I have just been to see a toy maker that moulds its own plastics and finishes its toys on hand benches. They want a remote control dancing toy robot for children of three to eight, to fill a gap on their mid-price shelf. They plan 200,000 sets a year, each a robot and a handset.

What it must do
- Go forward and back, turn both ways, and dance to stored music with lights flashing.
- In the dance the legs stride: the feet pass each other by at least 10 mm with both soles flat on the floor. The arms swing at least 15° each way and the head turns at least 10°.
- Glide at 70 to 100 mm/s on smooth floors and tables.
- Obey the handset from 5 m indoors.
- A child will twist the head and arms by hand. The toy must dance on afterwards.

Limits
- Robot standing, arms down: 230 mm high, 170 mm wide, 95 mm deep.
- Handset: 100 x 65 x 40 mm.
- Whole set with cells: 550 g.
- Supply 4.5 V from ordinary shop dry cells, 1.8 W on average while dancing, three hours of play.

Safety
- Abuse loads: 67 N pull on any limb, 133 N press on the head, 0.45 N m twist on any joint.
- Battery compartments open only with a tool, and the screw stays with its door.

Their shop
- The toolroom builds moulds that open along one line, with one side core at most.
- Assembly is by hand with screwdrivers and small presses. They have no welding equipment.

Price
- They need a works cost under 8 dollars a set without cells. The buyer came back to this three times, so treat it as firm.

**Design reasoning**

**Two motors for every move**

The note asks for legs, arms, head and travel to move together, at under 8 dollars. The obvious layout is a motor at each joint. It needs at least five motors with their drivers, and it does not fit: at this scale the shoulder is a ball of 24 mm, about 21 mm inside, and a cheap 130-size motor is 25 mm long. One motor in the body with cams would be cheapest, but it cannot steer. So I use two motors, one in each foot, each driving a pair of wheels. Running both glides the toy, opposing them turns it, and pulsing them in turn scissors the legs. Everything else is linked to the hips.

The motor gives 0.59 N mm at 2,900 rpm. Three gear stages, 8:24, 8:28 and 8:30, make 39.4 to 1. On 22 mm tyres that is 2,900 / 39.4 x π x 22 = 5,090 mm/min, or 85 mm/s. At 65% efficiency the axle gets 15 N mm, a push of 1.4 N a foot. Dropping the first stage would give 255 mm/s and, at about 75%, only 0.53 N. The leg needs about 30 N mm at the hip by my estimate. With 51 mm from hip to ankle, three stages give 70 N mm and two give 27, so three it is.

The motor lies fore and aft, so the first wheel is a crown gear. Motor and gears sit in a split acetal case whose bores are the axle's bearings. The crown and output gears are acetal; the motor pinion and second gear are PA6, so unlike plastics mesh at every stage.

**Stride without tipping the feet**

The hips swing 8° each way. Each ankle then moves 51 x sin 8° = 7.1 mm, and as one leg advances while the other retreats, the feet pass by 14 mm. If the feet were fixed to the legs, the 53 mm between axle and toe roller would tilt 8° and lift one end by 7.4 mm. So each foot hangs on two parallel stays, 39 mm long and 13 mm apart, from rods in the pelvis to pins in the foot. They carry the body and keep the soles level. The leg's shell only swings with the foot: the ankle pins run in short upright slots, because stays and leg, being of different lengths, rise differently by 0.16 mm.

A twist of 0.45 N m on a foot puts 450 / 13 = 35 N in a stay. In steel strip of 1 x 3.4 mm it buckles at π² x 210,000 x 0.283 / 39², about 385 N. Acetal of the same section would go at 5 N, and at double thickness at 41 N, which is no margin. So the stays are stamped from galvanised strip, with both eyes shaved to size. The rods are headed wire, pressed into an acetal bridge that joins the two legs.

A rocker in the belly ties the hips. Each hip shaft carries a 14 mm lever whose fork holds a ball of the rocker at 14.8 mm, so 8° at the hip tilts the rocker 7.6°. Its upper fork, 29 mm up, moves the neck's 14 mm finger by 3.9 mm and turns the head about 16°. A link from each hip shaft moves about 2.1 mm along its length and works a 5.7 mm crank, which swings the arm about 24°.

**What a child's hands do to it**

A rigid linkage would break the first time somebody turned the head. A friction clutch would give, but leave the head facing sideways. So head and shoulders are driven through centring springs, coils whose crossed legs hug a pin on the shaft and a dog in the shell. The shoulder spring has 0.6 mm wire, 9.4 mm mean diameter and 3 turns: 206,000 x 0.6⁴ / (64 x 9.4 x 3) = 14.8 N mm/rad, and 45° of preload makes it give at 11 to 12 N mm. The neck's gives at about 15. Beyond that, solid stops take the twist: a fin on the head at 40°, and the shoulder's cap against the torso at 44°. Arm spread is set by hand, up to 30°, and held by a squeezed O-ring.

The hip shaft takes 67 N sideways at the foot, 61 mm below it: 4.1 N m. In acetal of about 12.4 mm with a 9 mm bore that is about 30 MPa.

The shoulder shaft takes 67 N outward at the hand, 39 mm below it: 2.6 N m. Its 8 mm of acetal would hold only about 39 N, so a steel pin of 5 x 22 mm is pressed into it from the outer end, across the torso's wall. If the pin takes all the bending, it is at 2,613 / 12.3, about 210 MPa, which drawn steel bears, as it yields above 300.

**Cells, sound and wires**

Three AA cells give 4.5 V. At 1.8 W they supply 0.4 A when fresh and 0.5 A at their average of about 1.2 V each, so roughly 2 Ah lasts four hours; AAA cells would give about half that and miss three. The cells lie side by side in the torso's back. That leaves no room there for sound, so the 28 mm speaker goes behind slots in the back of the head. The infrared receiver sits under a dark window on the crown, looking forward.

Motor leads run down each leg and through the hollow hip shaft, whose 6.4 x 3.2 mm passage lets the plug through. Six wires pass the neck post, tied to a tab on its rim. Every lead between two shells has a plug and enough slack to be connected while they lie open.

In the handset, a bay for two AAA cells with its walls is 53 mm long and the board 51 mm. End to end they would break the 100 mm limit, so the cells lie behind the board.

**Making and assembling**

At 200,000 sets, moulding suits every plastic piece. Shells are glossy ABS, split so that each half draws one way, with walls of 1.4 to 1.8 mm to hold the mass down. Lenses are red polycarbonate. Only the neck post and shoulder shafts need a side core. Contacts are stamped brass. Motors, springs for the cells, pins, screws and connectors are bought.

Gear cases are closed first, then the feet round them with the stays hung on their pins. Each leg is built open, so the rods can be threaded through the stays in plain view. The bridge joins both legs, and legs, arms and head are laid into the rear torso before the front closes. Shells are screwed throughout; the crown lens, two lamps, the receiver and the ankle caps are glued. For service, the torso's five screws open the linkage and main board.

**Check against the hand-over note**

- Travel, turning, music and lights: motors, speaker and lamps are provided. The boards are still drawn bare; their circuits, songs and control program have to be made, then tested.
- Feet passing: met, 14 mm for the 10 asked. Soles flat: met but for about 1° of play. Arms: 21.7° one way and 26.6° the other before play. At worst, 0.1 mm in each of four bearings takes about 4.7° and leaves 17° on the shorter side, to be tested. A 6.7 mm crank would leave 14.7°, less than the 15° asked. Head: met, about 16° for the 10° asked; even 1 mm of play at the neck's finger would take only 4°.
- Speed: 85 mm/s at rated load on 3 V, inside the range of 70 to 100. The unloaded motor's 3,600 rpm would give 105 mm/s and a light glide comes close to it, so for gliding the main board pulses the motors to 2.7 V, not 3, and holds that as the cells fade: 95 mm/s unloaded, 74 at rated load. Both limits are to be tested.
- Range of 5 m: to be tested.
- Dancing on after handling: the springs recentre head and arms; to be tested.
- Robot size: met, 207 x 154 x 82 mm standing, within 230 x 170 x 95. Handset: met, 90 x 59 x 34 mm, within 100 x 65 x 40.
- Mass: met as drawn. I budgeted 405 g; adding up the pieces gives about 490 g, against a limit of 550. The boards' parts and the stronger sections called for below must fit into the 60 g left, so the sum has to be done again with them.
- Supply: met, 4.5 V. Motors, lamps and head board take about 0.95 W, leaving 0.85 W on average for sound, which peaks at 1.1 W. The 1.8 W and three hours are to be tested.
- 67 N pull: missed at the plastics' lasting strength. The shoulder shaft has its steel core, but I estimate the arm's pivot post good to about 19 N. Sideways at the foot, the outer foot half's bulkhead holds to about 24 N, the gear case lid to 43 N and the stays to 45 N. Short pulls may pass, though the leg will yield a little round the hip screws, and the pelvis beside the rods' slot. I accepted slim limbs for this, but a snapped one can cut a child. The arm's pivot needs a steel sleeve round a longer screw, which still closes the shoulder. Behind the friction ring the front shell is only about 6 mm deep beside the cap's edge, and 4.6 mm of thread leaves too little for the sleeve's seat and a skin, so this joint has to be laid out anew. The foot's bulkheads, case lid, stays, hip screw seats and pelvis need more section; they share the load, and a stiffer one draws more of it, so they have to be worked out together. All must be sized for 67 N. The model below has neither the sleeve nor these sections yet, and must not be released without them. First samples must then settle it.
- 133 N press: narrowly missed on the same basis, with a foot bulkhead at about 127 N; its new size must cover this too.
- 0.45 N m twist: missed at the ankle by the same reckoning. It puts 35 N in a stay, while 127 N on the head, shared by four stays, puts only 32 N in each. The bulkheads must be sized for the twist as well. The stops of head, arms and hips are still to be worked out, and every joint is to be tested.
- Battery doors: met, each hooked in at one end and held by a screw that needs a screwdriver, with a washer to keep it captive.
- Moulds: met, with one side core at most. Benches: no welding, but they also need glue, soldering irons and a heated tip for the doors' thread inserts; whether the toy maker has these must be asked, and stays open. One caution: the rods' 0.03 mm press in the bridge is less than moulding scatter, so ribs in the legs stand behind their heads.
- Works cost: not costed. Two motors, the linkage and moulded bearings serve it. The limit is firm, so parts, moulding and bench time must be priced before moulds are ordered.

design.py (build123d, millimetres) builds the pieces and their assembly, and ends with product, the parts list, where each made piece names the folder of its shop programs. Its other words: bodies: what moves as one, the first standing still; joins: how the copies of a body hold; joints: a tree, each at 0 in the pose drawn; stops: copies that meet at the end of a range; loops: pins that close a linkage; couples: gears, screws, belts and cables; rolls: how it runs on the floor; springs: their two ends; cables: drawn only; order: each copy with the way it comes from, and how far; show: about six seconds of the product at work; along: threaded on before the wire is fixed; beside: lies by the product; yearly: how many are made in a year; spec: the ratings, loads, sizes and flows of such a product; drives: what moves each axis. Part 1 of 4:

FILE: design.py
"""Infrared dancing toy robot with its handset.

A gearmotor in each foot drives a pair of wheels. Pulsed in turn, they scissor the legs; a rocker ties the two hips together
and turns the head, a link on each side swings the arm, and two steel stays in each leg carry the body and keep it upright.
Head and shoulders are driven through centring springs, which give before a child's hand can overload the linkage, and bring them back.
Left and right are the robot's own: its left side lies at +x."""
import math
from functools import cache

from build123d import *


# ---------------------------------------------------------------- mouldings and screws
WALL, HEAD_WALL, LIMB_WALL, RIB = 1.8, 1.6, 1.4, 1.2
SKIN_DRAFT, RIB_DRAFT = 2, 0.6
SHUT_DRAFT = 4  # where the halves of a mould shut on each other along its pull
LIP, LIP_H, PLAY = 0.85, 1, 0.1  # tongue and rebate of the seams, and the gap round an inset piece
SCREW_D, SHORT, LONG, LONGEST = 2.3, 6.5, 8, 10  # tapping screws, each two diameters or more in its post
POST_D, PILOT_D, PC_PILOT_D, CLEAR_D, SHORT_PILOT, DEEP_PILOT = 4.6, 1.85, 1.95, 2.5, 5.5, 12
WELL_D, TUBE_D, WELL_FLOOR, SPIGOT = 4.8, 7, 1.6, 0.8  # a screw sits in a well, whose foot takes the post of the other half
WASHER_D, WASHER_T = 6, 0.5  # ISO 7089 M2.5
BOARD_T = 1.6
PRESS, STEEL_RUN = 0.06, 0.12  # a moulded bore is this much under a knurl or plug, and this much over a pin that it runs on
PIN_PRESS, PIN_SEAT, ROD_POINT = 0.03, 2.8, 0.8  # a smooth pin strains its straight seat by about 1 %
RING_CORD, RING_GAP = 1.5, 1.2  # an O-ring as a friction ring, squeezed by a fifth
# A centring spring: wire, coil radius and how far its legs reach from the axis. Its crossed legs hug a pin on the shaft and a dog in the shell.
ARM_SPRING = dict(wire=0.6, r=4.7, reach=9.2)  # 11 N mm holds the arm in the middle; 30 N mm and 1410 MPa at the furthest
NECK_SPRING = dict(wire=0.7, r=6.5, reach=11)  # 15 N mm holds the head in the middle; 35 N mm and 1040 MPa at the furthest
COILS, COIL_GAP, PRELOAD, DOG, SPRING_ROOM, JOURNAL = 3, 0.05, 45, 2, 3.2, 1.6  # preload in degrees; the width of pin and dog; the coil's room and the bearing beyond it

# ---------------------------------------------------------------- axes
HEAD_Z = 167.5
SHOULDER_X, SHOULDER_Z = 45, 118
SPREAD_X = 7  # the arm's pivot, outward of the shoulder ball's centre
LEG_X, HIP_Z, ANKLE_Z = 34, 74, 23
ROD_Z, ROD_D = 66, 2.5
ROD_YS, ROD_L, ROD_HEAD, ROD_HEAD_T = (-6.5, 6.5), 24, 4, 0.8  # each leg hangs on two headed rods, one behind the other
HIP_SWING, SPREAD, HEAD_TURN, ARM_SLIP = 8, 30, 40, (-44, 44)

# ---------------------------------------------------------------- head, about its own centre
BARREL_R, BARREL_ARC = 36, 62.6
HEAD_END = [(-48.3, 0, 0), (-46.2, 24.3, 4.5), (-38, 25.4, 0), (-37.6, 25, 0), (-33, 25, 0)]  # x, radius, corner
HELMET_RISE = 1.4
HELMET = [(0, 9.6, 80), (18.5, 11.2, 11), (25.2, 24, 20), (27.5, 42, 0)]
RIM_RISE, RIM = 2.6, [(11.7, -30.4, 10), (16.1, 0, 60), (11.7, 30.4, 10)]  # the white rim in which the window is sunk, seen from above
WINDOW_RISE, WINDOW_SKIRT, WINDOW_WALL, WINDOW_FOOT = 1.7, 3.5, 1.4, 20.5
WINDOW = [(9.6, -29, 8.6), (14, 0, 60), (9.6, 29, 8.6)]  # seen from above
TAB_X, TAB_W, TAB_Z, TAB_T, TAB_ROOT, SHELF_X = 16.5, 15, 29.8, 2.2, 10.8, 13.5  # the window's tabs and the shelves that they lie on
CROWN_D, CROWN_SEAT, CROWN_H = 18, 34, 5.9
EYE_X, EYE_Z, EYE_D = 20.4, -4.3, 17.5
EYE_SEAT, EYE_FLANGE, EYE_DOME, EYE_TILT, EYE_CLOCK, EYE_TOP = 24.5, 1.2, 17.5, 20, 21, 9.9
EAR_X, EAR_D, EAR_FLANGE = 43.5, 35, 1.4
EAR = [(17.5, 1.4), (17.3, 4.9), (15.5, 6), (9.6, 6.4), (9, 7.5), (0, 7.8)]  # radius, height over the flange's back
HEAD_SCREWS = [(x, z, 9) for x in (-33, 33) for z in (-15, 15)]  # u, v and how far from the parting the halves meet
HEAD_BOARD = [(28, -12, 2), (28, 4, 2), (13, 12, 2), (13, 19, 2)]
HEAD_BOARD_SCREWS = [(0, -7), (0, 7)]
HEAD_LEADS, LEAD_PITCH = (-8, 0), 3.6  # the six wires of the neck's lead
HEAD_SOCKETS = {"crown": (3, 13.5, 5), "speaker": (9, -8, 2)}  # x, z, ways
RECEIVER, RECEIVER_Y, RECEIVER_Z, RECEIVER_LEGS = (6, 3.9, 7), 13, 24, 2.5  # it looks forward over the window's sill
FIN_W, FIN_REACH, FIN_Z, FIN_PLAY = 3, 10, 129.6, 0.3  # the head's stop, which runs in a recess of the rear collar
SPEAKER_D = 28  # outside diameter
SPEAKER_H = 5  # depth over all
SPEAKER_RIM = 2  # width of the gasket on the rim
SPEAKER_RIM_H = 0.6  # gasket thickness
SPEAKER_TRAY = 2.6  # basket depth, rim to floor
SPEAKER_FLOOR = 22  # diameter of the basket's floor
SPEAKER_CUP = 13.5  # magnet cup diameter
SPEAKER_VENT = 2.2  # vents in the floor
SPEAKER_SEAT, SPEAKER_LIP = 27, SPEAKER_RIM_H + 0.5
SPEAKER_SCREWS = [(-16.2, 0), (16.2, 0)]
SOUND_SLOTS = [(-8, 6), (-4, 9), (0, 10), (4, 9), (8, 6)]  # height and half length

# ---------------------------------------------------------------- torso, from the floor
TORSO = [(50, 30, 22, 0.72), (62, 32.5, 25, 0.72), (74, 34.5, 26.5, 0.72), (85, 35.3, 27.5, 0.7), (94, 35.6, 28.3, 0.68), (101, 37, 28.5, 0.68),
         (109, 37.9, 28, 0.68), (117, 36.7, 26.5, 0.68), (124, 34, 24, 0.68), (130, 30.2, 20, 0.68), (136, 23.5, 14, 0.66)]  # height, half width, depth, fullness
TORSO_TRIM = [(0, 45.4, 36), (26, 65.3, 3), (26, 84, 0), (44, 84, 0), (44, 133.7, 0), (19.5, 133.7, 0), (0, 130.5, 64)]
PELVIS_DRAFT, PELVIS_BEVEL = 4, 1.5
ARMOUR_RISE, GROOVE = 0.7, 0.7
WAIST = [(0, 80.8, 26), (22, 92.4, 20), (42, 95.4, 0), (42, 97.6, 0), (21.5, 94.4, 20), (0, 82.8, 25)]
BELT = [(0, 76.8, 29), (22.8, 88.9, 14), (42, 91.6, 0), (42, 94.7, 0), (22.2, 91.7, 20), (0, 80.1, 26)]
BADGE = [(8.2, 68.3, 1.5), (13.4, 73.5, 1.5), (13.4, 81.8, 1.5), (0, 76.6, 28)]
SIDE_PLATE = [(32.4, 103.6, 1), (42, 98.6, 0), (42, 138, 0), (28.6, 138, 0), (21.3, 126.6, 1), (31.5, 118, 16)]
STUDS = [(15.8, 127.8, 2.8), (17.9, 124.1, 2.8), (19.1, 71.7, 4.6)]
COLLAR = {"front": [(0, 119.4, 34), (13.4, 122.4, 2), (14.2, 125.6, 1.5), (11.2, 128, 1.5), (19.4, 130, 1), (22.6, 138, 0)],
          "rear": [(18.4, 127.9, 2), (22.6, 138, 0)],
          "front flange": [(0, 118, 34), (15.6, 121.6, 2), (16, 126, 1), (22.4, 126, 1), (22.4, 140, 0)], "rear flange": [(22.4, 126.4, 1), (22.4, 140, 0)]}
COLLAR_FLANGE, COLLAR_REACH, BIB_Z = 1.2, 29, 124.4
LENS = [(0, 88), (5.8, 88.6), (11.1, 90.4), (16.5, 94.5), (21.3, 100.2), (26.7, 103.6), (28.7, 107.6), (27.2, 113.6), (24.6, 118), (19.7, 120.2),
        (15.4, 118.9), (12.4, 114.8), (9.8, 109.7), (5.8, 106.8), (0, 106)]
LENS_RISE, LENS_SINK, LENS_WALL, LENS_BEADS, BEAD_D, BEAD_H = 2, 0.6, 1.3, 54, 2.6, 0.35
LENS_SCREWS, LENS_PLAY = [(x, 108, 19) for x in (-21, 21)], 0.6  # the lens is located by its rim, so its posts and screws have this room
CHEST_LAMP_Z, CHEST_LAMP_SEAT = 97, 24.2
LAMP_CLIPS = [(10.4, 21.5), (24, 17)]  # x and depth of the two slits that hold the lamp's lead to the chest's wall
BACK_Y, BACK = 29.5, (-26, 26, 44, 126.4, 4.5)  # the battery box
TORSO_SCREWS = [(x * s, z, -SPIGOT) for x, z in ((30, 91.2), (26.6, 125.1)) for s in (-1, 1)]
WELL_NOTCH_Y = 12
MAIN_BOARD, MAIN_BOARD_Y = (-22, 22, 83, 106, 2), 6.6
MAIN_BOARD_SCREWS = [(-18, 102), (18, 102)]
SOCKETS = {"right motor": (-11.2, 86.5, 2), "left motor": (11.2, 86.5, 2), "chest lamp": (17.8, 93, 2), "battery": (-3.2, 86.5, 3), "speaker": (6, 97.5, 2), "head": (-4.5, 97.5, 4)}  # x, z, ways: the two plugs that carry the supply fit no other socket
SWITCH_X, SWITCH_Z = -3.5, 62.4
SWITCH, SWITCH_LEVER, SWITCH_TRAVEL, SWITCH_PITCH, SWITCH_PINS = (12.7, 6.9, 8), (4, 3, 4), 4, 4.7, 3.2
SWITCH_SCREW = (SWITCH_X - SWITCH[0] / 2 - 2.2, SWITCH_Z)

# ---------------------------------------------------------------- cell bays
# cells, their diameter and length, the pitch, the bay's middle, its floor and the back face, which way the door hooks in, the door's screw,
# and whether the end contacts are wide and have their lug at the inner edge, which keeps it out of the planes of crank and link
ROBOT_BAY = dict(cells=3, d=14.3, long=50.3, pitch=14.8, middle=95, floor=13.3, back=BACK_Y, way=1, screw=(8.5, 62.8), edge_lug=True)  # IEC LR6
HANDSET_BAY = dict(cells=2, d=10.3, long=44.3, pitch=10.8, middle=32.5, floor=-1.2, back=11, way=-1, screw=(0, 61.8), edge_lug=False)  # IEC LR03
BAY_WALL, BAY_FLOOR, LEDGE, DOOR_T, HOOK_W, HOOK_L, HOOK_T = 2, 1.5, 1.4, 1.5, 9, 1.2, 1.2
CUP_D, CUP_DEPTH, CUP_GAP, RETAINER_T = 7.6, 2.1, 0.55, 0.5  # the door screw's cup, the gap round it for a fingernail and the gate's stub, and the washer that keeps the screw captive
INSERT_D, INSERT_L = 3.5, 4  # M2.5 heat-set insert, drawn at the size of its hole (thread + 1)
STRIP_T, CONTACT_MARGIN, WIDE_MARGIN, CONTACT_LIP, CONTACT_GRIP, LUG_W, LUG_L = 0.3, 1.6, 0.3, 1.3, 3, 2, 4
GROOVE_X, GROOVE_Y, GROOVE_Z = -9, 10.2, (108, 118)  # the minus lead lies in this groove on the bay's floor, behind the link
BARB = 0.25  # on both edges of a contact; it bites into the slot
PIP_D, PIP_H = 2.5, 0.9  # embossed: it meets a plus pole, or centres a spring
SPRING_BASE, SPRING_TIP, SPRING_WIRE, SPRING_FITTED, SPRING_FREE = 6.2, 3, 0.45, 2.3, 6  # 3.7 N on the shortest cell and 5.5 N on the longest

# ---------------------------------------------------------------- linkage
LEVER_X, LEVER_T, BEARING_X, BEARING_HALF, HUB_R = 14, 3, 17.3, 6.6, 6  # levers and cranks, and the ribs that carry their shafts
HIP_D, HIP_BORE, HIP_HUB_R = 12.5, 9, 7.6
HIP_FLATS, HIP_KEY, HIP_FLOOR, HIP_SCREW_Z = 9.8, 3.6, 3.2, 3.9  # 67 N sideways at the foot is 32 MPa in the shaft and 440 N on one of its two screws
PLUG_WAY = (-3.2, 3.2, -1.6, 1.6, 0.8)  # between those screws; the motor's plug passes it
RUN = 0.2  # play of a moulded pivot
END_RELIEF = 0.1  # off a shaft's thrust face, as the ribs that it runs between thicken with their draft
REACH, BALL_D, ROCKER_T = 14, 4.4, 3  # the rocker lies this far in front of the hips and the neck
ROCKER_X, FINGER_Z = 14.8, 103
HIP_PIN, CRANK, PIN_D, LINK_T, EYE_OUT = (-13, 7), 5.7, 3, 2.4, 6.2
SHAFT_D, SHAFT_BORE, SHOULDER_SPRING_X, FLANGE_T, FLANGE_H = 8, 4.3, -3.1, 1.2, 1.1  # a flange under each centring spring
CORE_D, CORE_L, CORE_X, CORE_PRESS, CORE_DRAFT = 5, 22, 10, 0.08, 0.1  # the shoulder shaft's steel core: 67 N outward on the hand is 210 MPa in it
NECK_D, NECK_BORE, NECK_RIB_Z, NECK_FLANGE, NECK_FLANGE_T = 11.5, 8.2, 112, 13.6, 1.8  # the four-way plug passes the bore
HEAD_FLANGE_Z, NECK_SPRING_Z, NECK_TOP, NECK_BOX = 134.6, 139.7, 145.2, 12
WIRE_D, WIRE_PITCH, TIE_W, TIE_T, TIE_HEAD = 0.8, 0.9, 2.5, 1, 4.5  # a cable tie takes the pull on the head's six wires
TIE_TAB, TIE_TAB_H, BUNDLE_Y = (-1.5, 1.5, 4.5, 5.5), 4, 3.1  # it binds them to this tab on the neck post's rim
# Rods, stays and foot make a parallelogram 13 wide, all steel. Its play is 1.2 degrees in all; 0.45 N m on a foot is 35 N in a stay, which buckles at 380 N.
STAY_X, STAY_L, STAY_T, STAY_W, STAY_EYE, STAY_PLAY, STAY_PIN_L = -5.1, 39, 1, 3.4, 4.8, 0.05, 8
STAY_CORED, SLOT_PLAY = (8, 12), 0.2  # how far from the seam the pins' bosses are cored in the outer and the inner foot half; the room at each end of a slotted seat
STAY_KNEE = (-2.7, -5)  # it takes the stay through the leg's waist
STAY_PIN_Z, ROD_HEAD_X, STAY_BOSS, BRIDGE_L = ROD_Z - STAY_L, STAY_X + STAY_T / 2 + PLAY, 5.2, 26

# ---------------------------------------------------------------- left shoulder and arm, about the ball's centre
SHOULDER_R = 12
CAP = tuple((x, z0, x, z1, depth, 0.6, 0.63, 0.45) for x, z0, z1, depth in ((-17, -10, 11.3, 9), (-6, -12, 15.4, 12.4), (3, -13, 16.8, 13.6), (14, -13, 17, 13.2)))
CAP_TRIM = [(-22, 2, 0), (-1, -3.8, 6), (4.5, -6.5, 3.5), (11, 4, 12), (10.6, 15, 3), (6, 22, 0), (-22, 22, 0)]
CAP_PLATE = [(-22, 3.8, 0), (-0.6, -2.1, 6), (4, -4.5, 2.5), (8.9, 4.4, 12), (8.6, 22, 0), (-22, 22, 0)]
SHOULDER_TRIM = [(-5.8, -20, 0), (20, -20, 0), (20, 24, 0), (-20.5, 24, 0), (-8.3, 5, 20), (-5.8, -7, 20)]
CAP_STUDS = [(-5.2, 1.9, 2.8), (-1.2, 0.6, 2.8), (3.2, -1.3, 2.8)]
SHOULDER_SCREWS = [(3, 10.2, 0.5)]
LUG_T, LUG_HALF, LUG_EYE, LUG_ANGLE, RING_BORE = 2.5, 3.5, 8.4, -20, 4.5  # the arm's lug and its friction ring
HEEL = [(11.4, 4.2), (10.9, 5.4), (10.9, 8.1), (13.3, 7.6), (15.5, 3.4), (11.4, 1)]  # on the lug, as it lies against the cap at full spread: 67 N on the hand is 20 MPa there
ARM_PIVOT = [(SPREAD_X, 0, -LUG_T - 0.05 - SPIGOT)]
FOREARM = tuple((*row, 0.62, 0.62, 0.5) for row in ((-1, -6, 7, 7, 8.5), (1.3, -11.5, 18.4, 2.4, 10), (2.8, -16.5, 26.9, -5.3, 11), (4.8, -22, 31.1, -17, 11.2), (7.8, -28, 30.2, -25.5, 10.3), (10.3, -34, 28.4, -32.5, 9)))
FOREARM_TRIM = [(-9, -31.5, 0), (40, -27.2, 0), (40, 20, 0), (-9, 20, 0)]
FOREARM_PLATE = [(3.4, -7, 0), (9, -24.4, 4), (35, -22.4, 0), (35, 12, 0), (3.4, 12, 0)]
STRIPE = [(11, -18.4, 1.3), (20, -15.3, 8), (27.3, -10.4, 1.8), (30.2, -18.6, 1.8), (20, -20.8, 30), (11.4, -21.3, 1.3)]
ARM_NOTCH = [(9, -3, 0), (14.2, -2.4, 0), (14.9, 10, 0), (9, 10, 0)]
HAND = tuple((x0, z, x1, z, depth, 0.66, 0.66, 0.5) for z, x0, x1, depth in ((-24, 14.3, 26.2, 6.3), (-31, 12, 28.4, 8), (-36, 9.4, 30.3, 9.3), (-41, 8, 30.6, 9.5), (-46, 9, 29.2, 8.8), (-54, 13.3, 24.6, 6.3)))
HAND_TRIM = [(4, -20, 0), (4, -35.7, 0), (11.6, -45.6, 2), (15.7, -46.8, 0), (17, -50, 2), (24, -51.8, 3), (35, -49, 0), (35, -20, 0)]
HAND_PAD = [(23.8, -47, 1), (34, -47, 0), (34, -31, 0), (24.7, -31, 1)]
THUMB, FINGER, FINGER_Y = ((11.6, -40.6, 4.8), (7.3, -47, 2.8)), ((21.6, -48.4, 4.8), (15, -54.2, 3.2)), 2.9  # root and tip: x, z, diameter
ARM_SCREWS = [(20, -14, 0.5), (20, -39, 0.5)]

# ---------------------------------------------------------------- left leg and foot, from the floor under their seam
BALL_Z, LEG_FACE = 70, 7.3
HIP_BALL = [(-LEG_FACE, 12, 1.6), (0, 12.4, 0), (13, 11.9, 11.3)]
THIGH = [(45, 13.3, 13.6, 0.68), (52, 13.3, 13.7, 0.68), (57, 12.6, 13.1, 0.68), (62, 10.3, 10.9, 0.68), (66, 7, 7.6, 0.66)]
THIGH_TRIM = [(-LEG_FACE, 72, 0), (-LEG_FACE, 59.8, 0), (-20, 51.4, 0), (-20, 40, 0), (10, 40, 0), (10, 72, 0)]
THIGH_PLATE = (-8, 8, 50.2, 61, 4)
BELL = [(5, 25.6, 22.4, 0.66), (14, 26, 23.4, 0.67), (23, 25.4, 23.3, 0.68), (31, 23.8, 22.2, 0.66), (40, 20.1, 19, 0.61), (49.5, 13.6, 13.6, 0.6), (53, 10.5, 11, 0.6)]
BELL_TRIM = [(-32, 70, 0), (-32, 46, 0), (-12.4, 8.8, 0.6), (-6.5, 14, 6), (11, 13, 3), (15.6, 27, 10), (18.6, 36.8, 3), (32, 38, 0), (32, 70, 0)]
ARCH, ARCH_Z, ARCH_BACK = (22.1, 23.3), 8.3, 7  # half width and height of the opening over the toe, its middle, and how far in front of the ankle it ends
CUFF, CUFF_MIDDLE, CUFF_LEAN, CUFF_RISE, CUFF_BEVEL = (23.8, 30), 16.5, 25, 1.5, (35, 15)  # its edge is an ellipse that leans forward, bevelled at the sides and on top
SHIN_PLATE = [(-8, 32, 2), (8, 32, 2), (5, 47, 3), (-5, 47, 3)]
SLASHES = [[(-16.2, 35.3, 0.3), (-15.1, 35, 0.3), (-12.5, 37.8, 0.3), (-13.6, 38.1, 0.3)], [(-14.3, 31.7, 0.3), (-13.2, 31.4, 0.3), (-10.9, 34.1, 0.3), (-12, 34.4, 0.3)]]
HIP_SCREW, SCOOP_D = (-11, 73.6), 7.6
SPINE_Z = 52  # a web ties the hip's socket to the ball's wall, and a spine runs from it between the stays down to this height
LEG_SCREWS = [(y, 38.3, -SPIGOT) for y in (-17.3, 16.3)]
ANKLE_D, ANKLE_SEAT, ANKLE_TILT, ANKLE_T, ANKLE_PIN, ANKLE_FACE = 15, 23.6, 6, 1.6, 5, 19
ANKLE_FLOAT = 0.2  # the pins slide 0.16 in the foot, as the stays are shorter than the leg
FOOT = tuple((y0, z, y1, z, half, full, 0.86, 0.55) for z, y0, y1, half, full in (
    (-1, -44.2, 36.4, 19.7, 0.82), (5, -44.4, 36.9, 19.9, 0.82), (11, -44.3, 37.2, 19.9, 0.82), (16, -43, 36.8, 19.2, 0.78), (21, -39, 35.5, 17.5, 0.67),
    (26, -29, 33.2, 15.3, 0.64), (33.5, -22, 26.5, 11.2, 0.66)))
SOLE = tuple((y0, z, y1, z, half, 0.82, 0.86, 0.55) for z, y0, y1, half in ((-2, -38.4, 33.4, 14.4), (35, -66, 53, 42)))  # the bevel under the band
SOLE_Z, FOOT_TOP = 1.3, 31.5
UPPER = [(-60, 5.6, 0), (-36, SOLE_Z, 0), (60, SOLE_Z, 0), (60, FOOT_TOP, 0), (-19.6, FOOT_TOP, 0), (-20.8, 18.4, 4), (-32, 14.4, 20), (-60, 10.4, 0)]  # the sole turns up at the toe; the band's ledge rises round the toe into the instep
TOE, TOE_AT = (17.7, 19.6, 12.2), (-22.8, 13.5)  # the dome's half axes, and its middle
TOE_SCREW, TOE_WAY, SCOOP_X = (-40.2, 6.2, -SPIGOT), (-8, -6), 3.2  # its well opens this way into a scoop, which starts so far from the seam
FOOT_STUD, STUD_RISE = (-8, 7.8, 3.6), 0.5
CASE_EARS, EAR_T = [(-14.2, 26), (27.3, 25.1)], 1.5  # the rear screw's tube stands clear of the stretched tyre
ROLLER_Y, ROLLER_D, ROLLER_W = -32, 7.5, 5
LEG_WAY = {"inner": (9.6, 5.8), "outer": (2.6, 5)}  # half length and reach of the opening in the foot's top, for the stays and for the wires

# ---------------------------------------------------------------- foot drive
MOTOR_D, MOTOR_FLATS, MOTOR_L, MOTOR_BOSS, MOTOR_SHAFT = 20.4, 15.4, 25.1, 6.15, 9  # size 130 can
MOTOR_Y, MOTOR_Z, MOTOR_TORQUE, MOTOR_PEAK, MOTOR_RPM, EFFICIENCY = -3, 13, 0.00059, 0.0035, 2900, 0.65
MODULE, PINION, CROWN_TEETH, SECOND_TEETH, OUTPUT_TEETH, SHIFT, BACKLASH, PINION_R = 0.5, 8, 24, 28, 30, 0.3, 0.1, 2.55
RATIO = CROWN_TEETH * SECOND_TEETH * OUTPUT_TEETH / PINION ** 3
WHEEL_D, TYRE_T, TYRE_GRIP, WHEEL_W, WHEEL_X = 22, 1.8, 0.5, 4.5, 8.3  # the tyre is stretched on
AXLE_D, AXLE_L, AXLE_POINT, GEAR_PIN_L, ROLLER_PIN_L = 2, 26, 0.25, 14, 12
CROWN_AT, AXLE_AT = (9, MOTOR_Z), (21, WHEEL_D / 2)
CASE_X, CASE_WALL, HUB_X = 8, 1, 5.2
CASE_SCREWS = [(0.9, z, -1.5) for z in (6.6, 19.6)]

# ---------------------------------------------------------------- handset, from the middle of its foot
HANDSET_AT = (-117, 45, 0)
HANDSET_H = 87.2
HANDSET_WALL, HANDSET_BACK = 1.5, 11
HANDSET_HEAD = [(43, 10.5, 10, 0.64), (48, 18.6, 16, 0.64), (54, 24.2, 19.2, 0.66), (64, 27, 20.5, 0.68), (73, 26, 19.3, 0.68), (80, 21, 15.5, 0.66), (84.3, 12.5, 9.8, 0.62), (86.2, 4.4, 3.8, 0.6)]
HANDSET_GRIP = [(-0.6, 6, 5.4, 0.66), (0.8, 10.6, 10, 0.7), (3, 14.6, 14, 0.74), (6.5, 17.4, 16.6, 0.76), (12, 19.2, 18.2, 0.76), (23, 20.3, 19, 0.76), (35, 19, 18.5, 0.76), (47, 17, 17, 0.76), (54, 16, 15.5, 0.76)]
KEYS_Z, KEY_PANEL, KEY_DOME, KEY_TOP, KEY_SEAT = 63, (21.5, 13.3), 62, 22.6, 14.5
KEY_FLANGE, KEY_PLAY, KEY_TRAVEL = 1, 0.3, 0.25  # the play keeps a tall switch from being held down
KEY_BACK = KEY_SEAT - KEY_PLAY - KEY_FLANGE
SIDE_KEY = [(8.5, -9.4, 1), (14.6, -7.3, 8), (18.7, 0, 6), (14.6, 7.3, 8), (8.5, 9.4, 1)]
END_KEY = [(0, 5.9, 4), (4, 2, 0.5), (6.6, 2, 0.6), (4.3, 10, 0.8)]
SIDE_ARROW, END_ARROW, ARROW_RISE = (11.2, 16.8, 4.6), (5.4, 9.2, 3.8), 0.3  # tail, tip and width
DANCE_KEY_Z, DANCE_KEY_D, DANCE_KEY_TOP = 36.6, 8.4, 20.3
KEY_SPOTS = {"forward": (0, KEYS_Z + 7.3), "back": (0, KEYS_Z - 7.3), "left": (-12.3, KEYS_Z), "right": (12.3, KEYS_Z), "dance": (0, DANCE_KEY_Z)}
INDICATOR_Z, EMITTER_Z, EMITTER_LEADS_Z = 78.3, 82.4, 75.2
TOP_CAP, TOP_CAP_Z, TOP_CAP_RISE = (16.4, 14.8), 76, 1.3  # half axes seen from above, a level under its edge, and how far it stands proud
GRIP = [(26, 2, 0), (26, 48, 0), (16.5, 43.4, 0), (4.6, 25, 17), (17.5, 6.5, 0)]
GRIP_REAR = [(-2, 6, 0), (8.6, 6.8, 5), (8.6, 43.4, 5), (-2, 44.2, 0)]  # seen from the side
GRIP_RISE, GRIP_GROOVES, GRIP_GROOVE_W = 0.7, [(14.5, 13.3), (22, 10.6), (29.5, 10.6), (37, 13.3)], 2.2  # height and inner end of each groove
GRIP_SPINE = [(13.3, 4.4, 0), (14.3, 4.4, 0), (14.9, 5.7, 0), (17.6, 5.7, 0), (19.8, 23, 0), (17.6, 44.6, 0), (15.3, 44.6, 0), (15.3, 47, 0), (13.3, 47, 0)]
HANDSET_EAR_X, HANDSET_EAR_Z, HANDSET_EAR_D, HANDSET_EAR_RIM = 22, 65, 16, 20
HANDSET_EAR = [(8, 1.4), (7.9, 4.3), (6.8, 5.2), (4, 5.7), (3.6, 7), (0, 7.3)]
TACT_H, HANDSET_SOCKET = 5, (8, 69.6, 2)
HANDSET_BOARD_Y = KEY_BACK - TACT_H
HANDSET_BOARD = [(11, 30, 2), (11, 52, 1), (16.5, 56, 2), (16.5, 73, 2), (11.5, 81, 2)]
HANDSET_BOARD_SCREWS, HANDSET_SCREWS, HANDSET_FOOT_SCREW = [(-7.5, 45), (7.5, 45)], [(-10.2, 75.4), (10.2, 75.4)], (0, 15, 8)

# ---------------------------------------------------------------- forms
# A side of a parting plane: two axes (u, v) in the plane, and the way w in which its mould half is pulled.
X, Y, Z = Vector(1, 0, 0), Vector(0, 1, 0), Vector(0, 0, 1)
FRONT, REAR, OUTER, INNER, UP = (X, Z, -Y), (X, Z, Y), (Y, Z, X), (Y, Z, -X), (X, Y, Z)
CUT, KEEP = Mode.SUBTRACT, Mode.INTERSECT
BASE = (Align.CENTER, Align.CENTER, Align.MIN)


def tan(degrees):
    return math.tan(math.radians(degrees))


def polar(radius, degrees):
    return radius * math.cos(math.radians(degrees)), radius * math.sin(math.radians(degrees))


def at(side, u, v, w=0):
    return side[0] * u + side[1] * v + side[2] * w


def across(points):
    """The same outline on the other side of u = 0."""
    return [(-p[0], *p[1:]) for p in reversed(points)]


def whole(half):
    """A symmetric outline from its half."""
    return half + across([p for p in half if p[0]])


def oblong(u0, u1, v0, v1, radius=0):
    return [(u0, v0, radius), (u1, v0, radius), (u1, v1, radius), (u0, v1, radius)]


def raised(points, by):
    return [(u, v + by, r) for u, v, r in points]


def contour(points, side, w, grow=0):
    """A closed outline, offset by grow: corners (u, v, radius) joined by lines, or a smooth curve through points (u, v)."""
    spots = [Vector(*p[:2]) for p in points]
    near = list(zip(spots[-1:] + spots[:-1], spots, spots[1:] + spots[:1]))
    hand = math.copysign(1, sum(b.cross(c).Z for _, b, c in near))
    place = lambda p: at(side, p.X, p.Y, w)
    if len(points[0]) == 2:
        return Wire([Edge.make_spline([place(b + ((b - a).normalized() + (c - b).normalized()).normalized().cross(Z) * hand * grow) for a, b, c in near], periodic=True)])
    corners = []
    for (a, b, c), (_, _, radius) in zip(near, points):
        into, out = (b - a).normalized(), (c - b).normalized()
        tip = b + (into + out).cross(Z) * (hand * grow / (1 + into.dot(out)))
        turn = math.atan2(into.cross(out).Z, into.dot(out))
        radius = radius and max(radius + grow * math.copysign(1, turn * hand), 0.2)
        leg, bulge = radius * abs(math.tan(turn / 2)), radius * (1 / math.cos(turn / 2) - 1)
        corners.append([place(p) for p in ((tip - into * leg, tip + (out - into).normalized() * bulge, tip + out * leg) if radius else (tip,))])
    edges = []
    for corner, following in zip(corners, corners[1:] + corners[:1]):
        if len(corner) == 3:
            edges.append(Edge.make_three_point_arc(*corner))
        edges.append(Edge.make_line(corner[-1], following[0]))
    return Wire(edges)


def prism(points, side, w0, w1, grow=0, draft=0):
    """The outline at w0 carried to w1; with a draft it narrows on the way (widens, if negative)."""
    start = contour(points, side, w0, grow)
    if not draft:
        return Solid.extrude(Face(start), side[2] * (w1 - w0))
    return Solid.make_loft([start, contour(points, side, w1, grow - abs(w1 - w0) * tan(draft))], ruled=True)


def rib(side, u0, u1, v0, v1, w0, w1):
    """A rib with its tip at w0, drafted toward its root at w1."""
    return prism(oblong(u0, u1, v0, v1), side, w0, w1, draft=-RIB_DRAFT)


def pocket(points, side, w0, w1, play=PLAY, draft=RIB_DRAFT):
    """A drafted pocket, open at w0, that leaves this play round the outline at its floor w1."""
    return prism(points, side, w0, w1, play + abs(w1 - w0) * tan(draft), draft)


def peg(side, u, v, d, w0, w1, draft=0, seam=(0.8, 0.6)):
    """A round of diameter d at w0 that runs to w1; with a draft it narrows on the way (widens, if negative)."""
    plane, length = Plane(at(side, u, v, w0), x_dir=at(side, *seam), z_dir=side[2] * (w1 - w0)), abs(w1 - w0)
    return Solid.make_cone(d / 2, d / 2 - length * tan(draft), length, plane) if draft else Solid.make_cylinder(d / 2, length, plane)


def beyond(side, w=0):
    """All that lies past the level w on that side."""
    return prism(oblong(-300, 300, -300, 300), side, w, w + 300)


def both(shape, *others):
    """What the shapes have in common."""
    for other in others:
        shape = Part() + shape.intersect(other).solids()
    return shape


def blend(rows):
    """A curve from 0 to 1 through rows of numbers that never overshoots them."""
    steps = [max(math.dist(a[:2], b[:2]), math.dist(a[2:4], b[2:4]), abs(a[4] - b[4])) for a, b in zip(rows, rows[1:])]
    rates = [[(q - p) / h for p, q in zip(a, b)] for a, b, h in zip(rows, rows[1:], steps)]
    slopes = [[2 * p * q / (p + q) if p * q > 0 else 0 for p, q in zip(a, b)] for a, b in zip(rates, rates[1:])]
    slopes = [rates[0], *slopes, rates[-1]]

    def row(share):
        s, k = share * sum(steps), 0
        while k < len(steps) - 1 and s > steps[k]:
            s, k = s - steps[k], k + 1
        t, h = s / steps[k], steps[k]
        return [(1 + 2 * t) * (1 - t) ** 2 * a + t * (1 - t) ** 2 * h * p + t * t * (3 - 2 * t) * b + t * t * (t - 1) * h * q for a, b, p, q in zip(rows[k], rows[k + 1], slopes[k], slopes[k + 1])]
    return row


def upright(rows):
    """Sections for pod() from rows (v, half width, depth, fullness)."""
    return tuple((-half, v, half, v, depth, full, full, 0.5) for v, half, depth, full in rows)


@cache
def arches(sections, count):
    """Points and outward normals of a smooth body's arches. A section (u0, v0, u1, v1, depth, fullness, fullness, crest) arches from rim to rim; a fullness of 0.55 is an ellipse, 0.9 nearly square."""
    row = blend(sections)

    def spot(share, turn):
        u0, v0, u1, v1, depth, full0, full1, crest = row(share)
        start, end = Vector(u0, v0), Vector(u1, v1)
        rim, full, t = (start, full0, turn) if turn <= 1 else (end, full1, 2 - turn)
        run = start + (end - start) * crest - rim
        handles = (rim, rim + run.normalized() * (full * depth * tan(SKIN_DRAFT)) + Z * (full * depth), rim + run * (1 - full) + Z * depth, rim + run + Z * depth)
        return sum((p * f for p, f in zip(handles, ((1 - t) ** 3, 3 * t * (1 - t) ** 2, 3 * t * t * (1 - t), t ** 3))), Vector())

    def normal(share, turn):
        return (spot(share + 0.002, turn) - spot(share - 0.002, turn)).cross(spot(share, turn + 0.002) - spot(share, turn - 0.002)).normalized()

    hand = math.copysign(1, normal(0.5, 1).Z)
    return [[(spot(i / (count - 1), k / 6), normal(i / (count - 1), k / 6) * hand) for k in range(-1, 14)] for i in range(count)]


@cache
def pod(sections, side, grow=0, count=16):
    """Half of a smooth body, offset by grow."""
    wires = []
    for i, arch in enumerate(arches(sections, count)):
        points = [spot + normal * grow for spot, normal in arch]
        if i in (0, count - 1):
            square = (arch[-2][0] - arch[1][0]).cross(Z).normalized()
            level = sum(p.dot(square) for p in points) / len(points)
            points = [p + square * (level - p.dot(square)) for p in points]
        points = [at(side, *p) for p in points]
        wires.append(Wire([Edge.make_spline(points, parameters=list(range(len(points)))), Edge.make_line(points[-1], points[0])]))
    return both(Solid.make_loft(wires), beyond(side))


def turned(half, grow=0):
    """A body of revolution about x from half its profile (x, radius, corner radius), offset by grow."""
    profile = half + [(x, -r, corner) for x, r, corner in reversed(half) if r]
    face = Face(contour(profile, UP, 0, grow)).intersect(beyond(REAR)).faces()[0]
    return Solid.revolve(face, 360, Axis.X).rotate(Axis.X, -60)


def joined(*shapes):
    return Part() + [solid for shape in shapes for solid in shape.solids()]


def within(skin, side, outlines=(), rounds=()):
    """The parts of a raised skin that lie within outlines and rounds (u, v, d)."""
    return both(skin, joined(*(prism(points, side, -1, 32, PLAY, RIB_DRAFT) for points in outlines), *(peg(side, u, v, d, -1, 32) for u, v, d in rounds)))


def pair(rounds):
    """Things at (u, ...) and their mirror images."""
    return rounds + across(rounds)


def ball(centre, d):
    return Solid.make_sphere(d / 2, Plane(centre, z_dir=(0.5, 0.3, 0.8)))


def oval(side, middle, halves, w0, w1, grow=0, flare=(0, 0)):
    """An ellipse about (0, middle) with these half axes at w = 0, carried from w0 to w1; each widens by its flare, in degrees."""
    def ring(w):
        wide, high = (half + w * tan(angle) + grow / math.cos(math.radians(angle)) for half, angle in zip(halves, flare))
        return Wire.make_ellipse(high, wide, Plane(at(side, 0, middle, w), x_dir=-side[1], z_dir=side[2]))
    return Solid.make_loft([ring(w0), ring(w1)], ruled=True)


def strut(a, b, width):
    """The outline of a bar from a to b."""
    a, b = Vector(*a), Vector(*b)
    out = (b - a).normalized().cross(Z) * (width / 2)
    return [(p.X, p.Y, 0) for p in (a + out, b + out, b - out, a - out)]


# ---------------------------------------------------------------- features of a half shell, added to the part being built
def hollow(side, room, standing=()):
    """Takes out the room but for the ribs and bosses that stand in it; these may reach past the parting."""
    add(Part() + room - list(standing), mode=CUT)
    proud = [solid - beyond(side) for solid in standing if min(Vector(v).dot(side[2]) for v in solid.vertices()) < -0.01]
    if proud:
        add(proud)


def rim(skin, side):
    """The face of a half body that lies in the parting plane."""
    return [face for face in skin.faces() if face.geom_type == GeomType.PLANE and abs(face.center().dot(side[2])) < 1e-4 and face.normal_at().dot(side[2]) < -0.99][0]


def band(side, skin, room):
    """The strip of the parting plane between two rims."""
    return Face(rim(skin, side).outer_wire(), [rim(room, side).outer_wire()])


def tongue(side, skin, room):
    add(Solid.extrude(band(side, skin, room), -side[2] * LIP_H))


def rebate(side, skin, room):
    add(Solid.extrude(band(side, skin, room), side[2] * (LIP_H + 0.2)), mode=CUT)


def posts(side, screws, **more):
    """Posts for tapping screws, with their tips at the level w of each screw (u, v, w)."""
    return [peg(side, u, v, POST_D, w, w + 36, -1, **more) for u, v, w in screws]


def pilots(side, screws, depth=LONG - WELL_FLOOR + 0.6, d=PILOT_D):
    return [peg(side, u, v, d + 0.06, w - 0.5, w + depth, 0.5) for u, v, w in screws]


def tubes(side, screws, spigot=SPIGOT, **more):
    """The tubes that meet these posts from the other half."""
    return [peg(side, u, v, TUBE_D, -w - spigot, 40, -RIB_DRAFT, **more) for u, v, w in screws]


def wells(side, screws):
    return [peg(side, u, v, WELL_D, WELL_FLOOR - w, 40, -RIB_DRAFT) for u, v, w in screws]


def bore_wells(side, screws, spigot=SPIGOT):
    """The well for each screw's head, the hole for its shank and the socket for the post."""
    holes = [peg(side, u, v, CLEAR_D, -w - 0.5, 3 - w) for u, v, w in screws]
    add([*wells(side, screws), *holes, *(peg(side, u, v, POST_D + RUN, -w, -w - SPIGOT - 0.01) for u, v, w in screws if spigot)], mode=CUT)


def spring_pin(spring):
    """How far from the axis the pin stands round which the spring's legs turn outward."""
    return spring["r"] + (DOG + spring["wire"]) / 2


def spring_seat(side, d, w, spring, relief=0):
    """The flange that a centring spring lies on at the level w of a shaft, and its pin; both point to the front. The relief comes off both ends."""
    u, v = (-Y.dot(axis) * spring_pin(spring) for axis in side[:2])
    back, tip = w - FLANGE_T + relief, w + SPRING_ROOM - relief
    ear = [prism(strut((0, 0), (u, v), DOG), side, back, w), peg(side, u, v, DOG, back, tip)]
    return [peg(side, 0, 0, d + 2 * FLANGE_H, back, w), *ear]


def spring_dog(side, w0, w1, spring):
    """The front shell's rib between the spring's legs, with a lead-in at its tip."""
    tip = spring_pin(spring) + DOG / 2 + 0.3
    half = [(tip, DOG / 2 - 0.4), (tip + 0.6, DOG / 2), (tip + 20.6, DOG / 2 + 20 * tan(RIB_DRAFT))]
    return prism([(-y, s * t, 0) for s in (1, -1) for y, t in half[::s]], (Y, side[2].cross(Y), side[2]), w0, w1)


def spring_tips(spring):
    """The ends of the lower and the upper leg; the coil lies on z = 0 and the legs point to -y."""
    wire = spring["wire"]
    return [Vector(s * (DOG + wire) / 2, -spring["reach"], wire / 2 + PLAY + (s > 0) * COILS * (wire + COIL_GAP)) for s in (-1, 1)]


def centring_spring(spring):
    """Whichever way the shell is turned on its shaft, the legs are spread and the coil winds tighter."""
    low, high = spring_tips(spring)
    with BuildPart() as coil:
        with BuildLine() as path:
            turns = add(Edge.make_helix((high.Z - low.Z) / COILS, high.Z - low.Z, spring["r"]).rotate(Axis.Z, -90).moved(Pos(0, 0, low.Z))).edge()
            for end, tip, way in ((0, low, -1), (1, high, 1)):
                bend = TangentArc(turns @ end, (tip.X, -spring_pin(spring), tip.Z), tangent=(turns % end) * way)
                Line(bend @ 1, bend @ 1 + (bend % 1) * (spring["reach"] - spring_pin(spring)))
        line = path.wire()
        with BuildSketch(Plane(line @ 0, z_dir=line % 0)):
            Circle(spring["wire"] / 2)
        sweep(path=line)
    return coil.part


def make_shoulder_spring():
    return centring_spring(ARM_SPRING)


def make_neck_spring():
    return centring_spring(NECK_SPRING)


def flipped(part):
    """The same piece for the robot's right side."""
    with BuildPart() as right:
        add(mirror(part, Plane.YZ, mode=Mode.PRIVATE))
    return right.part


# ---------------------------------------------------------------- head
@cache
def barrel(grow=0):
    """The bulging middle of the head."""
    radius, half = BARREL_ARC + grow, 37
    centre = BARREL_R - BARREL_ARC
    edge = centre + math.sqrt(radius ** 2 - half ** 2)
    profile = Wire([Edge.make_three_point_arc((-half, edge, 0), (0, centre + radius, 0), (half, edge, 0)), *Wire.make_polygon([(half, edge, 0), (half, 0, 0), (-half, 0, 0), (-half, edge, 0)], close=False).edges()])
    return Solid.revolve(Face(profile), 360, Axis.X).rotate(Axis.X, -90)


@cache
def head_skin(side, grow=0):
    ends = HEAD_END if grow > -0.5 else HEAD_END[:2] + [(-33, HEAD_END[2][1] + 0.5, 0)]
    return both(joined(barrel(grow), turned(ends + across(ends), grow)), beyond(side))


def helmeted(side, grow=0):
    return joined(head_skin(side, grow), both(barrel(HELMET_RISE + grow), prism(whole(HELMET), side, 0, 45, grow, 1)))


def window_outline():
    return WINDOW + across(WINDOW)


def head_ways():
    """The openings along the seam: for the ears, the neck and the window."""
    return [*(peg(OUTER, 0, 0, EAR_D + 2 * PLAY, s * EAR_X, s * 48.4) for s in (-1, 1)), peg(UP, 0, 0, NECK_D + RUN, -40, NECK_TOP - HEAD_Z), prism(window_outline(), UP, WINDOW_FOOT - 3, 42, PLAY)]


def head_shell(side, standing):
    """What the two halves of the head share."""
    add([helmeted(side), both(barrel(RIM_RISE), prism(RIM + across(RIM), UP, WINDOW_FOOT, 45), beyond(side))])
    room = helmeted(side, -HEAD_WALL)
    flange, coil = HEAD_FLANGE_Z - HEAD_Z, NECK_SPRING_Z - HEAD_Z
    floor, roof, top = flange - PLAY, flange + NECK_FLANGE_T + PLAY, coil + SPRING_ROOM + RUN
    neck = [rib(side, -NECK_BOX, NECK_BOX, *span, 0, 30) for span in ((-40, floor), (roof, roof + JOURNAL), (top, top + JOURNAL))]
    neck += [rib(side, u, u + RIB, -39, top + 0.5, 0, 29) for u in (NECK_BOX - RIB, -NECK_BOX)]
    if side is FRONT:
        neck.append(spring_dog(UP, roof + 0.5, top + 0.5, NECK_SPRING))
    ears = [rib(side, u, u + RIB, -30, 30, 0, 30) - peg(OUTER, 0, 0, EAR_D - 5, -50, 50) for u in (EAR_X - 0.3 - RIB, 0.3 - EAR_X)]
    web = TAB_X + RUN + PLAY  # each shelf hangs from the roof by a web, and a rib over it holds the tab down
    channel = [(SHELF_X, web + WALL - 0.3, TAB_Z - PLAY - WALL, TAB_Z - PLAY, 25), (web, web + WALL, TAB_Z - 1, 40, 24), (SHELF_X, SHELF_X + RIB, TAB_Z + TAB_T, 40, 24)]
    shelves = [rib(side, *sorted((s * u0, s * u1)), v0, v1, 0, root) for u0, u1, v0, v1, root in channel for s in (-1, 1)]
    hollow(side, room, [*neck, *ears, *shelves, *standing])
    if side is FRONT:
        tongue(side, helmeted(side, -LIP), room)
    else:
        rebate(side, helmeted(side, PLAY - LIP), helmeted(side, -HEAD_WALL - 0.3))
        add(pocket(oblong(RIB - NECK_BOX, NECK_BOX - RIB, floor - 1.1, floor), side, -1, LIP_H + RUN), mode=CUT)  # the rebate runs on through the neck's floor
    add(head_ways(), mode=CUT)
    add(pocket(oblong(-TAB_X - RUN, TAB_X + RUN, TAB_Z, TAB_Z + TAB_T), side, -2, TAB_W / 2 + PLAY), mode=CUT)


def eye_place(hand):
    """An eye lens on its seat, its dome leaning outward and down with the face."""
    out, down = polar(1, EYE_CLOCK)
    return Plane((hand * EYE_X, -EYE_SEAT, EYE_Z), x_dir=(hand * out, 0, -down), z_dir=-Y).location


def make_head_front():
    board = [(u, v, EYE_SEAT - EYE_FLANGE) for u, v in HEAD_BOARD_SCREWS]
    with BuildPart() as shell:
        sockets = [peg(FRONT, s * EYE_X, EYE_Z, EYE_D + 2.8, EYE_SEAT, 40, -RIB_DRAFT) for s in (-1, 1)]
        head_shell(FRONT, [*sockets, *posts(FRONT, HEAD_SCREWS + board)])
        add([peg(FRONT, s * EYE_X, EYE_Z, EYE_D + 2 * PLAY, EYE_SEAT - 1, 40, RIB_DRAFT) for s in (-1, 1)], mode=CUT)
        add([prism(oblong(-EYE_D / 2 - 2, 0, -1.1, 1.1), UP, -1, 1.7).moved(eye_place(s)) for s in (-1, 1)], mode=CUT)  # keyways
        add(pilots(FRONT, HEAD_SCREWS + board), mode=CUT)
    return shell.part

def make_head_rear():
    clamps = [(u, v, SPEAKER_SEAT - SPEAKER_LIP) for u, v in SPEAKER_SCREWS]
    with BuildPart() as shell:
        seat = peg(REAR, 0, 0, SPEAKER_D + 3, SPEAKER_SEAT - SPEAKER_LIP, 40, -SKIN_DRAFT)
        head_shell(REAR, [*tubes(REAR, HEAD_SCREWS), seat - peg(REAR, 0, 0, SPEAKER_D - 2.7, 20, 41, 1.5), *posts(REAR, clamps)])
        add(peg(REAR, 0, 0, SPEAKER_D + RUN, SPEAKER_SEAT, 20, -SKIN_DRAFT), mode=CUT)
        add([prism(oblong(-half, half, z - 0.9, z + 0.9, 0.8), REAR, 30, 40) for z, half in SOUND_SLOTS], mode=CUT)
        add(pilots(REAR, clamps, SHORT), mode=CUT)
        add(prism(oblong(-FIN_W / 2, FIN_W / 2, FIN_Z - HEAD_Z, 1.5 - BARREL_R), REAR, 4, FIN_REACH, draft=RIB_DRAFT) - peg(UP, 0, 0, NECK_D + RUN, -41, -30))
        bore_wells(REAR, HEAD_SCREWS)
    return shell.part


def make_infrared_window():
    """The dark plate through which the receiver sees the handset."""
    with BuildPart() as window:
        add(both(barrel(WINDOW_RISE), prism(window_outline(), UP, WINDOW_FOOT, 45, draft=RIB_DRAFT)))
        room = both(barrel(WINDOW_RISE - WINDOW_WALL), prism(window_outline(), UP, WINDOW_FOOT - 1, 45, -WINDOW_WALL, RIB_DRAFT))
        add(joined(room - peg(UP, 0, 0, 2 * TAB_ROOT + 1, CROWN_SEAT, 45, -RIB_DRAFT), barrel(-WINDOW_SKIRT)), mode=CUT)
        roots = [prism(oblong(*sorted((s * TAB_ROOT, s * TAB_X)), -TAB_W / 2 - WALL, TAB_W / 2 + WALL), UP, TAB_Z - RIB, 45, draft=-RIB_DRAFT) for s in (-1, 1)]
        add(both(joined(*roots), barrel(WINDOW_RISE - WINDOW_WALL / 2), prism(window_outline(), UP, WINDOW_FOOT, 45, -RUN, RIB_DRAFT)))
        add([prism(oblong(*sorted((s * (TAB_ROOT + 0.3), s * TAB_X)), -TAB_W / 2, TAB_W / 2, 0.5), UP, TAB_Z, TAB_Z + TAB_T) for s in (-1, 1)])
        add(peg(UP, 0, 0, CROWN_D + PLAY, CROWN_SEAT - 1, 45, RIB_DRAFT), mode=CUT)
        half, depth, top = RECEIVER[0] / 2, RECEIVER[1], RECEIVER_Z + RECEIVER[2]
        holder = rib(UP, -half - RIB, half + RIB, 0.5 - RECEIVER_Y - depth, RIB - RECEIVER_Y, top - 5, 40)
        add(both(holder, barrel(WINDOW_RISE - WINDOW_WALL / 2)) - pocket(oblong(-half, half, -RECEIVER_Y - depth, -RECEIVER_Y), UP, RECEIVER_Z, top, 0.02))
    return window.part


def make_crown_lens():
    r, rim_h = CROWN_D / 2, CROWN_H - 1.5
    with BuildPart() as lens:
        with BuildSketch(Plane.XZ):
            with BuildLine():
                Polyline((r - 0.04, rim_h - 0.6), (r, 0), (r + 1.2, 0), (r + 1.2, -1.2), (r - 1.3, -1.2), (r - 1.4, rim_h - 1.2), (2.8, CROWN_H - 1.5), (2.7, -1.2),
                         (1.52, -1.2), (1.52, CROWN_H - 1.4), (0, CROWN_H - 1.4), (0, CROWN_H))  # the middle tube takes a 3 mm lamp
                dome = TangentArc((0, CROWN_H), (r - 0.8, rim_h + 0.3), tangent=(1, 0))
                TangentArc(dome @ 1, (r - 0.04, rim_h - 0.6), tangent=dome % 1)
            make_face()
        revolve(axis=Axis.Z)
    return lens.part


def make_eye_lens():
    r, (up, out) = EYE_D / 2, polar(1, EYE_TILT)
    centre = Vector(-out * EYE_DOME + 0.6, 0, EYE_TOP - up * EYE_DOME)
    with BuildPart() as lens:
        add(peg(UP, 0, 0, EYE_D, 0, 15, RIB_DRAFT))
        add(Solid.make_sphere(EYE_DOME, Plane(centre, x_dir=-Z, z_dir=Y)), mode=KEEP)
        with BuildSketch():
            Circle(r + 1.2)
        extrude(amount=-EYE_FLANGE)
        add(prism(oblong(-r - 1.1, -r + 0.5, -1, 1), UP, 0, 1.5))  # key
        spots = [Vector(*polar(r - 1.7, k * 20)) for k in range(18)]
        spots = [Vector(p.X, p.Y, centre.Z + math.sqrt(EYE_DOME ** 2 - (p.X - centre.X) ** 2 - p.Y ** 2)) for p in spots]
        add([ball(p - (p - centre).normalized() * (BEAD_D / 2 - BEAD_H), BEAD_D) for p in spots])
        add(both(Solid.make_sphere(EYE_DOME - 1.4, Plane(centre, x_dir=-Z, z_dir=Y)), peg(UP, 0, 0, EYE_D - 2.6, -2, 15, 1)), mode=CUT)
    return lens.part


def ear_disc(profile, beads=0):
    """A stepped, hollow disc on a flange, along z."""
    r, wall = profile[0][0], 1.3
    inside = [(r - wall, 0), (profile[1][0] - wall, profile[2][1] - wall - 0.3), (profile[3][0] - wall, profile[3][1] - wall), (profile[4][0] - wall, profile[4][1] - wall), (0, profile[5][1] - wall)]
    with BuildPart() as ear:
        with BuildSketch(Plane.XZ) as section:
            Polygon(*inside[::-1], (r + 1.2, 0), (r + 1.2, EAR_FLANGE), *profile, align=None)
            fillet([v for v in section.vertices() if any(math.dist((v.X, v.Y), profile[k]) < 0.01 for k in (1, 2, 4))], 0.6)
        revolve(axis=Axis.Z)
        if beads:
            add([ball((*polar(r - 4, k * 360 / beads), profile[2][1] + 0.1 + BEAD_H - BEAD_D / 2), BEAD_D) - beyond((X, Y, -Z), 0.5 - profile[2][1]) for k in range(beads)])
    return ear.part


def make_ear():
    return ear_disc(EAR, 30)


def make_neck_post():
    """Hollow, for the wires; z = 0 is the underside of the rib that carries it."""
    top, bottom, finger = NECK_TOP - NECK_RIB_Z, -RUN - NECK_FLANGE_T, FINGER_Z - NECK_RIB_Z
    with BuildPart() as post:
        with Locations((0, 0, bottom)):
            Cylinder(NECK_D / 2, top - bottom, align=BASE)
        chamfer(post.faces().sort_by(Axis.Z)[-1].edges(), 0.3)
        for z, relief in ((bottom, END_RELIEF), (WALL + PLAY, 0), (HEAD_FLANGE_Z - NECK_RIB_Z + 2 * END_RELIEF, 2 * END_RELIEF)):  # the faces that carry the head keep their height
            with Locations((0, 0, z)):
                Cylinder(NECK_FLANGE / 2, NECK_FLANGE_T - relief, align=BASE)
        add([*spring_seat(UP, NECK_D, NECK_SPRING_Z - NECK_RIB_Z, NECK_SPRING), prism(oblong(*TIE_TAB), UP, top - 1, top + TIE_TAB_H)])
        with BuildSketch(Plane.YZ):
            Polygon((-9, finger - 1.6), (-7, finger - 1.6), (-4.3, finger + 2), (-4.3, bottom + 0.5), (-7, bottom + 0.5), (-9, finger + 1.6), align=None)
        extrude(amount=2.6, both=True)
        add([prism(oblong(-REACH, -8, finger - 1.5, finger + 1.5), OUTER, -1.45, 1.45), ball((0, -REACH, finger), BALL_D)])
        add(neck_bore(), mode=CUT)
    return post.part


def neck_bore(top=35):
    return peg(UP, 0, 0, NECK_BORE, -3, top, -RIB_DRAFT)


# ---------------------------------------------------------------- cell bays, their doors and contacts
def bay_box(bay):
    """Half width, bottom and top of the room for the cells."""
    half = (bay["long"] + PIP_H + SPRING_FITTED) / 2 + STRIP_T
    return bay["cells"] * bay["pitch"] / 2, bay["middle"] - half, bay["middle"] + half


def cell_places(bay):
    """x of each cell, and which way its plus pole points."""
    return [((bay["cells"] - 1 - 2 * k) * bay["pitch"] / 2, -bay["way"] * (-1) ** k) for k in range(bay["cells"])]


def cell_y(bay):
    return bay["floor"] + bay["d"] / 2


def contact_places(bay):
    """x, end (1 is the top) and number of poles of each contact: plus, the bridges, minus."""
    cells = cell_places(bay)
    return [(*cells[0], 1), *(((a[0] + b[0]) / 2, b[1], 2) for a, b in zip(cells, cells[1:])), (cells[-1][0], -cells[-1][1], 1)]


def contact_width(bay, poles):
    return poles * bay["pitch"] - 2 * (WIDE_MARGIN if poles == 1 and bay["edge_lug"] else CONTACT_MARGIN)


def lug_offset(bay):
    """From an end contact's middle toward the bay's."""
    return (contact_width(bay, 1) - LUG_W) / 2 * bay["edge_lug"]


def lug_places(bay):
    """x of the plus and the minus lug, the wall that each lies against."""
    return [(x + end * lug_offset(bay), bay_box(bay)[1 + (end > 0)], end) for x, end, poles in contact_places(bay) if poles == 1]


def lug_ways(bay):
    return [prism(oblong(x - LUG_W / 2 - RUN, x + LUG_W / 2 + RUN, *sorted((wall, wall - end))), REAR, bay["floor"] - 3, bay["floor"] + 0.3) for x, wall, end in lug_places(bay)]


def bay_span(bay, a, b):
    """From a to b past the end at which the door hooks in."""
    end = bay_box(bay)[1 + (bay["way"] > 0)]
    return sorted((end + bay["way"] * a, end + bay["way"] * b))


def bay_walls(bay):
    half, z0, z1 = bay_box(bay)
    box = prism(oblong(-half - BAY_WALL, half + BAY_WALL, z0 - BAY_WALL - 0.3, z1 + BAY_WALL + 0.3, 1), REAR, bay["floor"] - BAY_FLOOR, 40, draft=-RIB_DRAFT)
    return [box, peg(REAR, *bay["screw"], CUP_D + 2 * (CUP_GAP + RIB), insert_y(bay) - RIB, 40, -RIB_DRAFT), peg(REAR, *bay["screw"], 2 * INSERT_D, insert_y(bay) - INSERT_L - 1, 39, -RIB_DRAFT)]


def insert_y(bay):
    return bay["back"] - CUP_DEPTH - DOOR_T - RETAINER_T


def door_outline(bay):
    half, z0, z1 = bay_box(bay)
    return oblong(-half - LEDGE, half + LEDGE, z0 - LEDGE, z1 + LEDGE, 1)


def door_neck(bay):
    u, v = bay["screw"]
    return strut((u, v), (u, v + bay["way"] * 6), CUP_D - 2)


def bay_openings(bay):
    """All that is formed from outside: the room for the cells, the door's recess, the screw's cup and the hook's way in."""
    half, z0, z1 = bay_box(bay)
    return [prism(oblong(-half, half, z0, z1), REAR, bay["floor"], 40, draft=-RIB_DRAFT), prism(door_outline(bay), REAR, bay["back"] - DOOR_T, 40),
            peg(REAR, *bay["screw"], CUP_D + 2 * CUP_GAP, insert_y(bay), 40, -RIB_DRAFT), prism(door_neck(bay), REAR, bay["back"] - DOOR_T, 40, PLAY),
            prism(oblong(-HOOK_W / 2 - RUN, HOOK_W / 2 + RUN, *bay_span(bay, -1, LEDGE)), REAR, bay["back"] - WALL - HOOK_T - 0.5, 40)]


def cut_bay(bay):
    """Sinks the bay into the rear shell that is being built."""
    (_, z0, z1), floor, (u, v) = bay_box(bay), bay["floor"], bay["screw"]
    top = floor + CONTACT_GRIP
    hook = pocket(oblong(-HOOK_W / 2 - RUN, HOOK_W / 2 + RUN, *bay_span(bay, LEDGE + 0.02, LEDGE + HOOK_L + 0.05)), REAR, floor - 2, bay["back"] - WALL, 0.04)
    add([*bay_openings(bay), hook, peg(REAR, u, v, INSERT_D - PRESS, insert_y(bay) - INSERT_L - 1.5, 40)], mode=CUT)
    lips, slots = [], []
    for x, end, poles in contact_places(bay):
        width, wall = contact_width(bay, poles) / 2, (z0, z1)[end > 0]
        span = lambda a, b: sorted((wall - end * a, wall - end * b))
        lips += [prism(oblong(*sorted((x + s * (width - CONTACT_LIP), x + s * (poles * bay["pitch"] / 2 + 0.3))), *span(-0.5, STRIP_T + RUN + 1)), REAR, floor - 0.5, top, draft=RIB_DRAFT) for s in (-1, 1)]
        slots.append(prism(oblong(x - width - 0.05, x + width + 0.05, *span(0, STRIP_T + RUN)), REAR, floor, top + 1))
    between = [x + bay["pitch"] / 2 for x, _ in cell_places(bay)[1:]]
    add(lips + [prism(oblong(x - 0.6, x + 0.6, bay["middle"] - 12, bay["middle"] + 12), REAR, floor - 0.5, top, draft=RIB_DRAFT) for x in between])
    add(slots + lug_ways(bay), mode=CUT)
